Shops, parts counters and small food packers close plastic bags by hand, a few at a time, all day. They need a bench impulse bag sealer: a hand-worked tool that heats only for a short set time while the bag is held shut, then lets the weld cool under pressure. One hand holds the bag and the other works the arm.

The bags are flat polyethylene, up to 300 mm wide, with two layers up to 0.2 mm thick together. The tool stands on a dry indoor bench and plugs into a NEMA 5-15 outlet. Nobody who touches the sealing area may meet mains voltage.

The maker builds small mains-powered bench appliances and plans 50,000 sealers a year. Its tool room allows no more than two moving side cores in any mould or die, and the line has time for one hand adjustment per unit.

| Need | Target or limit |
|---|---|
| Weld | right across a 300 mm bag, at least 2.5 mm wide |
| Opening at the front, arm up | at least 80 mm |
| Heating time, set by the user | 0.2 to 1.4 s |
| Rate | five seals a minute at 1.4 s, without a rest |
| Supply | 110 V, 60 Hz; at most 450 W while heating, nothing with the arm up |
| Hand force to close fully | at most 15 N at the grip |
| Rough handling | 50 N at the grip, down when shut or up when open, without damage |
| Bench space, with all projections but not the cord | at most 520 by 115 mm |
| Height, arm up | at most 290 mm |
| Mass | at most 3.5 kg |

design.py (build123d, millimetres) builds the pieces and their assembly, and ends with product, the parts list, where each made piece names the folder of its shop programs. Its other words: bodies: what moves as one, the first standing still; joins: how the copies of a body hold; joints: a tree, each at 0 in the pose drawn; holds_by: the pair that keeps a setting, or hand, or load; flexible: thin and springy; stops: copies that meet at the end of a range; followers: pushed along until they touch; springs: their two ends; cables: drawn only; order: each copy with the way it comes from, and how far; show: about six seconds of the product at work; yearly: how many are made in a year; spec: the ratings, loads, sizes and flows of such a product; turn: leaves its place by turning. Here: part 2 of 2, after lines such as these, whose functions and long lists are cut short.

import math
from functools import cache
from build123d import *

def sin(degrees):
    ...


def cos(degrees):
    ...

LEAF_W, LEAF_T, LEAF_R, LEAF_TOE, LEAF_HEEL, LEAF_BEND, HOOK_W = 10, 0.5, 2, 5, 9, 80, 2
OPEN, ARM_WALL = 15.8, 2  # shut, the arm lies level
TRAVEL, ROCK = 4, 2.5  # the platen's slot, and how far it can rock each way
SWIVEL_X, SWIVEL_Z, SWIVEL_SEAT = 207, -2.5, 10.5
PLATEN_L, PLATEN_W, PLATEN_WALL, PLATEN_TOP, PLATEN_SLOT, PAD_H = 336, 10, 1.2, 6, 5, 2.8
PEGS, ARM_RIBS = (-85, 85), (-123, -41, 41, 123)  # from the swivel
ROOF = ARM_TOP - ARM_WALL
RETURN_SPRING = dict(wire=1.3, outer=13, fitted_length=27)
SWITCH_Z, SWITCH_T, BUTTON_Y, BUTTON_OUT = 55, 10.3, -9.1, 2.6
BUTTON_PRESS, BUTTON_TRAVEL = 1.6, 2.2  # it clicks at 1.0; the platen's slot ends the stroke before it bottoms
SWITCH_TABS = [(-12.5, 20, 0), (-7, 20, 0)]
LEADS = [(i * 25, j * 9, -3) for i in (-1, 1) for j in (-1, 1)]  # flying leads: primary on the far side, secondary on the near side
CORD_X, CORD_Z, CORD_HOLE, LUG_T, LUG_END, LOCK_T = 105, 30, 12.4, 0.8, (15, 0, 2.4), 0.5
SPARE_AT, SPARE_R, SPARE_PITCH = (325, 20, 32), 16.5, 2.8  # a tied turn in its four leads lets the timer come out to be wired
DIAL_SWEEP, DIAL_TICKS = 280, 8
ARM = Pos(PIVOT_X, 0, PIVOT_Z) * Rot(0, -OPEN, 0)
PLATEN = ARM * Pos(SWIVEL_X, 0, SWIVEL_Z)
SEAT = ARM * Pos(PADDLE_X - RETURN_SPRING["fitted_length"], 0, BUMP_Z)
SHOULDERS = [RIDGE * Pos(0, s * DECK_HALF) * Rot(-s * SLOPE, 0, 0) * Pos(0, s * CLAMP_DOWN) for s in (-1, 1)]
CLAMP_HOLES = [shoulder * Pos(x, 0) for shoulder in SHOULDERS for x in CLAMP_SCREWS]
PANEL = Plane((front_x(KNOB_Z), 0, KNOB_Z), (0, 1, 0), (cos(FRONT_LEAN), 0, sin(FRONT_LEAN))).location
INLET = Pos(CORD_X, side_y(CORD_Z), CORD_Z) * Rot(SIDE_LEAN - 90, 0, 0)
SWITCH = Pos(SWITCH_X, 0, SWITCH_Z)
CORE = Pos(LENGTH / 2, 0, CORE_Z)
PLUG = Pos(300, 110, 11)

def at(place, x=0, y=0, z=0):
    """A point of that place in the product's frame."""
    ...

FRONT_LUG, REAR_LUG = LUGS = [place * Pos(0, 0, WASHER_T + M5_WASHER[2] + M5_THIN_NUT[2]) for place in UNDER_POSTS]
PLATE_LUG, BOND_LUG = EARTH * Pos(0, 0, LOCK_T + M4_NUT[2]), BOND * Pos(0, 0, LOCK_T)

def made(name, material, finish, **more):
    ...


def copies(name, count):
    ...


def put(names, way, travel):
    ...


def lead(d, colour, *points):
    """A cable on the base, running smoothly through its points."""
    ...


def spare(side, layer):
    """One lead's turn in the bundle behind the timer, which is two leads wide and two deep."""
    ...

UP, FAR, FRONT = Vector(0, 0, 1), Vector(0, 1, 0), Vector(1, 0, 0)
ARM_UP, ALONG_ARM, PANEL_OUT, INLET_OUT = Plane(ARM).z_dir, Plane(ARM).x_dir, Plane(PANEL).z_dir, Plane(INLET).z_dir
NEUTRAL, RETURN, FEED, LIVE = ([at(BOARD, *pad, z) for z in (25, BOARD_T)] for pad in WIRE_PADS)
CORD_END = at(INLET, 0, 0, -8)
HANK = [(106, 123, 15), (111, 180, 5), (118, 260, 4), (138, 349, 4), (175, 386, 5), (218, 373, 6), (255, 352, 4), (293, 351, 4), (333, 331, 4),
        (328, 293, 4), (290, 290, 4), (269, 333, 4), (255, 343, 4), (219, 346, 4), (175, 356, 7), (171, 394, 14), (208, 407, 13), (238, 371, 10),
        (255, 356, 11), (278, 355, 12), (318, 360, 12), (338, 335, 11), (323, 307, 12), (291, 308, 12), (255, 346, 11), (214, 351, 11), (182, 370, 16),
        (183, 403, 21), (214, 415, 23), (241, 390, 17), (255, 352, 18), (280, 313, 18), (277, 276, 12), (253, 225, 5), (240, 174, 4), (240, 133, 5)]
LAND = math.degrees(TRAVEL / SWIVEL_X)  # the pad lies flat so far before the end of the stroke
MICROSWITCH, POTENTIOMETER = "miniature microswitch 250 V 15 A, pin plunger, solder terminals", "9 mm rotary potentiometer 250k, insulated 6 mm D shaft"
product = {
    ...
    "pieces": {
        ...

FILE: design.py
        **made("Leaf seat", "bakelite", "#8e3524 plastic"),
        **made("Terminal post", "brass C260", "nickel"),
        **made("Switch shield", "PC V0", "black plastic"),
        **made("Tension leaf", "phosphor bronze", "nickel", flexible=True),
        **made("Timer cover", "ABS V0", "black plastic"),
        **made("Timer board", "FR4", "green plastic"),
        **made("Knob", "ABS", "#e09a1c plastic"),

        **made("Bottom plate", "galvanised steel DX51D", "zinc steel"),
        **made("Foot", "rubber NR", "black rubber"),
        **made("Label", "PET", "#d6d3d3 plastic"),
        "Grip screw": {"bought": "thread-cutting pan head screw 2.9 x 9.5, type BT, with a cutting flute", "material": "steel", "finish": "zinc steel", "grams": 0.7,
                       "threads": [{"male": True, "d": 2.9, "pitch": -1.1, "from": [0, 0, 0], "to": [0, 0, -9.5]}]},
        "Board screw": {"bought": "TAPPING 2.9x9.5"},
        **{f"{use} screw": {"bought": f"ISO7045 {size}"} for use, size in dict(
            Clamp="M3x6", Terminal="M3x6", Cover="M3x8", Foot="M3x10", Switch="M3x16", Swivel="M3x25",
            Bond="M4x8", Earth="M4x10", Lever="M4x10", Transformer="M4x45").items()},
        "Swivel nut": {"bought": "ISO10511 M3"},
        "Terminal nut": {"bought": "ISO4035 M5", "material": "brass", "finish": "brass"},
        "Post washer": {"bought": "ISO7089 M5"},
        "Earth nut": {"bought": "ISO4032 M4"},
        **{f"{use} washer": {"bought": "ISO7089 M3"} for use in ("Foot", "Terminal plain")},
        **{f"{use} washer": {"bought": f"toothed lock washer {size}, DIN 6797 A", "material": "spring steel", "finish": "zinc steel", "grams": grams}
           for use, size, grams in (("Toothed", "M4", 0.1), ("Lever lock", "M4", 0.1), ("Terminal lock", "M3", 0.05))},
        "Pin clip": {"bought": "DIN6799 5", "finish": "blackened steel"},
        "Terminal lug": {"bought": "crimp ring terminal M5, 2.5 mm2", "material": "copper", "finish": "tin", "grams": 1},
        "Earth lug": {"bought": "crimp ring terminal M4, 2.5 mm2", "material": "copper", "finish": "tin", "grams": 1},
        "Cover cloth": {"bought": "PTFE-coated glass cloth strip 37 x 0.15, 260 C", "material": "PTFE-coated glass fabric", "finish": "#a98260 plastic", "grams": 4},
        "Lower tape": {"bought": "PTFE glass tape 12.7 x 0.13 with silicone adhesive, 260 C", "material": "PTFE-coated glass fabric", "finish": "#8a6a48 plastic", "grams": 2},
        "Element": {"bought": "nichrome sealing ribbon 3 x 0.1 with eyelets and 25 mm copper-plated cold ends, 19 V 320 W", "material": "nichrome", "finish": "stainless steel", "grams": 1, "flexible": True},
        "Transformer": {"bought": "isolating transformer EI-76 x 38, 110 V to 19 V at 17 A, pulsed at 15% duty, with thermal fuse", "finish": "dark grey paint", "grams": 1500},
        "Microswitch": {"bought": MICROSWITCH, "finish": "#1f9c80 plastic", "grams": 7},
        "Microswitch button": {"bought": MICROSWITCH, "finish": "red plastic", "grams": 0.2},
        "Potentiometer": {"bought": POTENTIOMETER, "finish": "dark grey plastic", "grams": 2},
        "Potentiometer shaft": {"bought": POTENTIOMETER, "finish": "black plastic", "grams": 1},
        "Lamp": {"bought": "LED 5", "finish": "red plastic"},
        "Cord grip": {"bought": "GLAND M12", "finish": "black plastic"},

        "Cord grip nut": {"bought": "nylon gland lock nut M12x1.5", "material": "PA6", "finish": "black plastic", "grams": 1,
                          "threads": [{"male": False, "d": 12, "pitch": 1.5, "from": [0, 0, 0], "to": [0, 0, 5]}]},
        "Mains plug": {"bought": "NEMA 5-15P plug, moulded on a three-core mains cord", "material": "PVC", "finish": "black plastic", "grams": 30},
    },
    "bodies": {
        "base": ["Housing-1"],
        "arm": ["Arm-1", "Grip-1", *copies("Grip screw", 2), "Switch lever-1", "Lever lock washer-1", "Lever screw-1", "Swivel sleeve-1", "Swivel screw-1",
                "Swivel nut-1", *copies("Platen spring", 2), "Hinge pin-1", "Pin clip-1"],  # the pin and its clip float in arm and ears alike
        "platen": ["Platen-1", "Pad-1"],
        "button": ["Microswitch button-1"],
        "knob": ["Knob-1", "Potentiometer shaft-1"],
    },
    # Tape and label are self-adhesive
    "joins": [["Pad-1", "Platen-1", "press"], ["Knob-1", "Potentiometer shaft-1", "press"], ["Lower tape-1", "Housing-1", "glue"],
              ["Label-1", "Housing-1", "glue"], ["Potentiometer-1", "Timer board-1", "solder"], ["Lamp-1", "Timer board-1", "solder"],
              *[["Cover cloth-1", plate, "clamp"] for plate in copies("Clamp plate", 2)]],
    "joints": [
        {"name": "press", "type": "hinge", "on": "base", "moves": "arm", "at": at(ARM), "axis": FAR, "range": [0, OPEN]},
        {"name": "swivel", "type": "turn-slide", "on": "arm", "moves": "platen", "at": at(PLATEN), "axis": ARM_UP, "about": FAR,
         "range": {"slide": [0, TRAVEL], "turn": [-ROCK, ROCK]}},
        {"name": "trip", "type": "slide", "on": "base", "moves": "button", "at": at(SWITCH, 0, BUTTON_Y), "axis": -FRONT, "range": [0, BUTTON_TRAVEL]},
        {"name": "dial", "type": "hinge", "on": "base", "moves": "knob", "at": at(PANEL), "axis": -PANEL_OUT,
         "range": [-DIAL_SWEEP / 2, DIAL_SWEEP / 2], "holds_by": ["Potentiometer-1", "Potentiometer shaft-1"]},
    ],
    "stops": [{"joint": "press", "at": 0, "between": ["Switch lever-1", "Housing-1"]},
              {"joint": "press", "at": OPEN, "between": ["Pad-1", "Cover cloth-1"]},
              *[{"joint": "swivel.slide", "at": end, "between": ["Platen-1", "Swivel sleeve-1"]} for end in (0, TRAVEL)]],
    "followers": [{"joint": "swivel.slide", "between": ["Pad-1", "Cover cloth-1"], "toward": -1},
                  {"joint": "trip", "between": ["Microswitch button-1", "Switch lever-1"], "toward": -1}],
    "springs": [{"copy": "Return spring-1", "from": ["base", at(SEAT)], "to": ["arm", at(SEAT, RETURN_SPRING["fitted_length"])]},
                *[{"copy": name, "from": ["platen", at(PLATEN, x, 0, PLATEN_TOP)], "to": ["arm", at(ARM, SWIVEL_X + x, 0, ROOF)]}
                  for name, x in zip(copies("Platen spring", 2), PEGS)]],
    "cables": [
        lead(6.5, "black rubber", CORD_END, at(INLET, 0, 0, 22), at(INLET, 0, 0, 45), *HANK, at(PLUG, -35), at(PLUG)),
        lead(2.3, "black plastic", CORD_END, (98, 20, 32), (70, 24, 42), at(SWITCH, -7, 26, -4), at(SWITCH, *SWITCH_TABS[1])),  # live
        lead(2.3, "black plastic", at(SWITCH, *SWITCH_TABS[0]), at(SWITCH, -12.5, 26, -8), (60, 32, 18), (150, 30, 14), (225, 32, 14), (285, 28, 14),
             *spare(1, 1), (355, 19, 16), (380, -6, 30), *LIVE),  # switched live
        lead(2.3, "white plastic", CORD_END, (112, 22, 26), (150, 24, 15), (225, 24, 14), (290, 24, 17), *spare(1, -1), (355, 18, 25), *NEUTRAL),
        lead(2.3, "blue plastic", at(CORE, *LEADS[1]), (182, 12, 17), (190, 21, 14), (265, 21, 14), *spare(-1, 1), (355, 14, 22), *RETURN),  # primary
        lead(2.3, "blue plastic", at(CORE, *LEADS[3]), (290, 20, 19), *spare(-1, -1), (355, 10, 27), *FEED),
        lead(3.5, "red plastic", at(CORE, *LEADS[0]), (170, -9, 22), at(REAR_LUG, 35, 0, 5), at(REAR_LUG, *LUG_END)),  # secondary
        lead(3.5, "red plastic", at(CORE, *LEADS[2]), (285, -9, 22), at(FRONT_LUG, 45, 0, 8), at(FRONT_LUG, *LUG_END)),
        lead(2.3, "green plastic", CORD_END, (112, 18, 32), (150, 24, 40), at(BOND_LUG, 28, 0, 4), at(BOND_LUG, *LUG_END)),  # earth
        lead(2.3, "green plastic", at(BOND_LUG, *LUG_END), (156, 17, 54), (150, 14, 24), at(PLATE_LUG, 25, 0, 3), at(PLATE_LUG, *LUG_END)),
        lead(1.5, "black plastic", *[(255, 350 + 11 * sin(turn), 11.5 + 10.5 * cos(turn)) for turn in range(0, 361, 45)]),  # the tie round the hank
        lead(1.5, "white plastic", *[at(Pos(SPARE_AT), 0, 5 * sin(turn), SPARE_R + 5 * cos(turn)) for turn in range(0, 361, 45)]),  # the tie round the spare turns
    ],
    "order": [
        {"put": ["Housing-1"]},
        put(["Terminal washer-1", "Leaf seat-1"], UP, 35), put(copies("Terminal post", 2), UP, 45),
        put(copies("Terminal washer", 3)[1:], -UP, 90), put(copies("Post washer", 2), -UP, 90), put(copies("Terminal nut", 2), -UP, 90),
        *[put(name, UP, 35) for name in ("Tension leaf-1", "Terminal plain washer-2", "Terminal lock washer-2", "Terminal screw-2", "Lower tape-1")],
        put("Element-1", Plane(Rot(0, LEAF_BEND - 90, 0)).z_dir, 20),  # hooked on the leaf, then drawn 4 mm forward to its screw
        *[put(name, UP, 30) for name in ("Terminal plain washer-1", "Terminal lock washer-1", "Terminal screw-1", "Cover cloth-1")],
        *[put(name, Plane(place).z_dir, 20) for name, place in zip(copies("Clamp plate", 2) + copies("Clamp screw", 6), SHOULDERS + CLAMP_HOLES)],
        {"group": "platen", "steps": [{"put": ["Platen-1"]}, put("Swivel sleeve-1", -FAR, 25),
                                      put("Pad-1", ALONG_ARM, PLATEN_L + 5)]},  # stretched thin as it is drawn in
        {"group": "arm", "steps": [
            {"put": ["Arm-1"]}, put("Grip-1", ARM_UP, 25), put(copies("Grip screw", 2), -ARM_UP, 45), put(copies("Platen spring", 2), -ARM_UP, 35),
            put("@platen", -ARM_UP, 25), put("Swivel nut-1", FAR, 10), put("Swivel screw-1", -FAR, 35),
            *[put(name, -ARM_UP, 30) for name in ("Switch lever-1", "Lever lock washer-1", "Lever screw-1")]]},
        put("@arm", ARM_UP, 80), put("Hinge pin-1", FAR, 60), put("Pin clip-1", -Plane(ARM * Rot(0, 30, 0)).x_dir, 20),
        put("Return spring-1", -UP, 90),  # squeezed to pass the fin and the bump
        put("Switch shield-1", -UP, 70), put(["Microswitch-1", "Microswitch button-1"], -UP, 60), put(copies("Switch screw", 2), -UP, 70),
        put("Transformer-1", -UP, 80), put(copies("Toothed washer", 8)[4:], -UP, 25), put(copies("Transformer screw", 4), -UP, 75),
        put(copies("Terminal lug", 2), -UP, 90), put(copies("Terminal nut", 4)[2:], -UP, 90),
        *[put(name, -UP, 70) for name in ("Toothed washer-3", "Earth lug-2", "Toothed washer-4", "Bond screw-1")],
        put("Cord grip-1", INLET_OUT, 20), {"put": ["Cord grip nut-1"], "path": [-12 * INLET_OUT, -40 * UP]},
        put("Mains plug-1", UP, 30),  # its cord is fed through the grip and clamped, and each lead is connected as its part goes in
        {"group": "board", "steps": [{"put": ["Timer board-1"]}, put(["Potentiometer-1", "Potentiometer shaft-1"], PANEL_OUT, 15), put("Lamp-1", PANEL_OUT, 15)]},
        {"group": "timer", "steps": [{"put": ["Timer cover-1"]}, put("@board", -PANEL_OUT, 30), put(copies("Board screw", 2), -PANEL_OUT, 20)]},
        put("@timer", PANEL_OUT, 40), put(copies("Cover screw", 3), PANEL_OUT, 20), put("Knob-1", PANEL_OUT, 20),
        {"group": "bottom", "steps": [{"put": ["Bottom plate-1"]}, put("Earth screw-1", -UP, 15),
                                      *[put(name, UP, 15) for name in ("Toothed washer-1", "Earth nut-1", "Earth lug-1", "Toothed washer-2", "Earth nut-2")]]},
        put("@bottom", -UP, 20), put(copies("Foot", 4), -UP, 10), put(copies("Foot washer", 4), -UP, 10), put(copies("Foot screw", 4), -UP, 25),
        put("Label-1", -FAR, 10),
    ],
    "show": [{"move": {"dial": 80}, "seconds": 0.8}, {"move": {"press": OPEN - LAND, "swivel.turn": LAND}, "seconds": 1.2},
             {"move": {"press": OPEN, "swivel.turn": 0}, "seconds": 0.5}, {"light": True, "seconds": 1.2},
             {"light": False, "seconds": 1}, {"move": {"press": 0}, "seconds": 1.3}],
    # Watts and heat are the peaks of the longest pulse, five times a minute; the hand also puts 80 N on the pad
    "spec": {"volts": 110, "watts": 400, "hot": {"Element-1": 250}, "loads": [{"joint": "press", "newtons": 50}],
             "work": [{"drive": "press", "by": "hand", "out": "trip", "travel": BUTTON_PRESS, "newtons": 2}]},
}
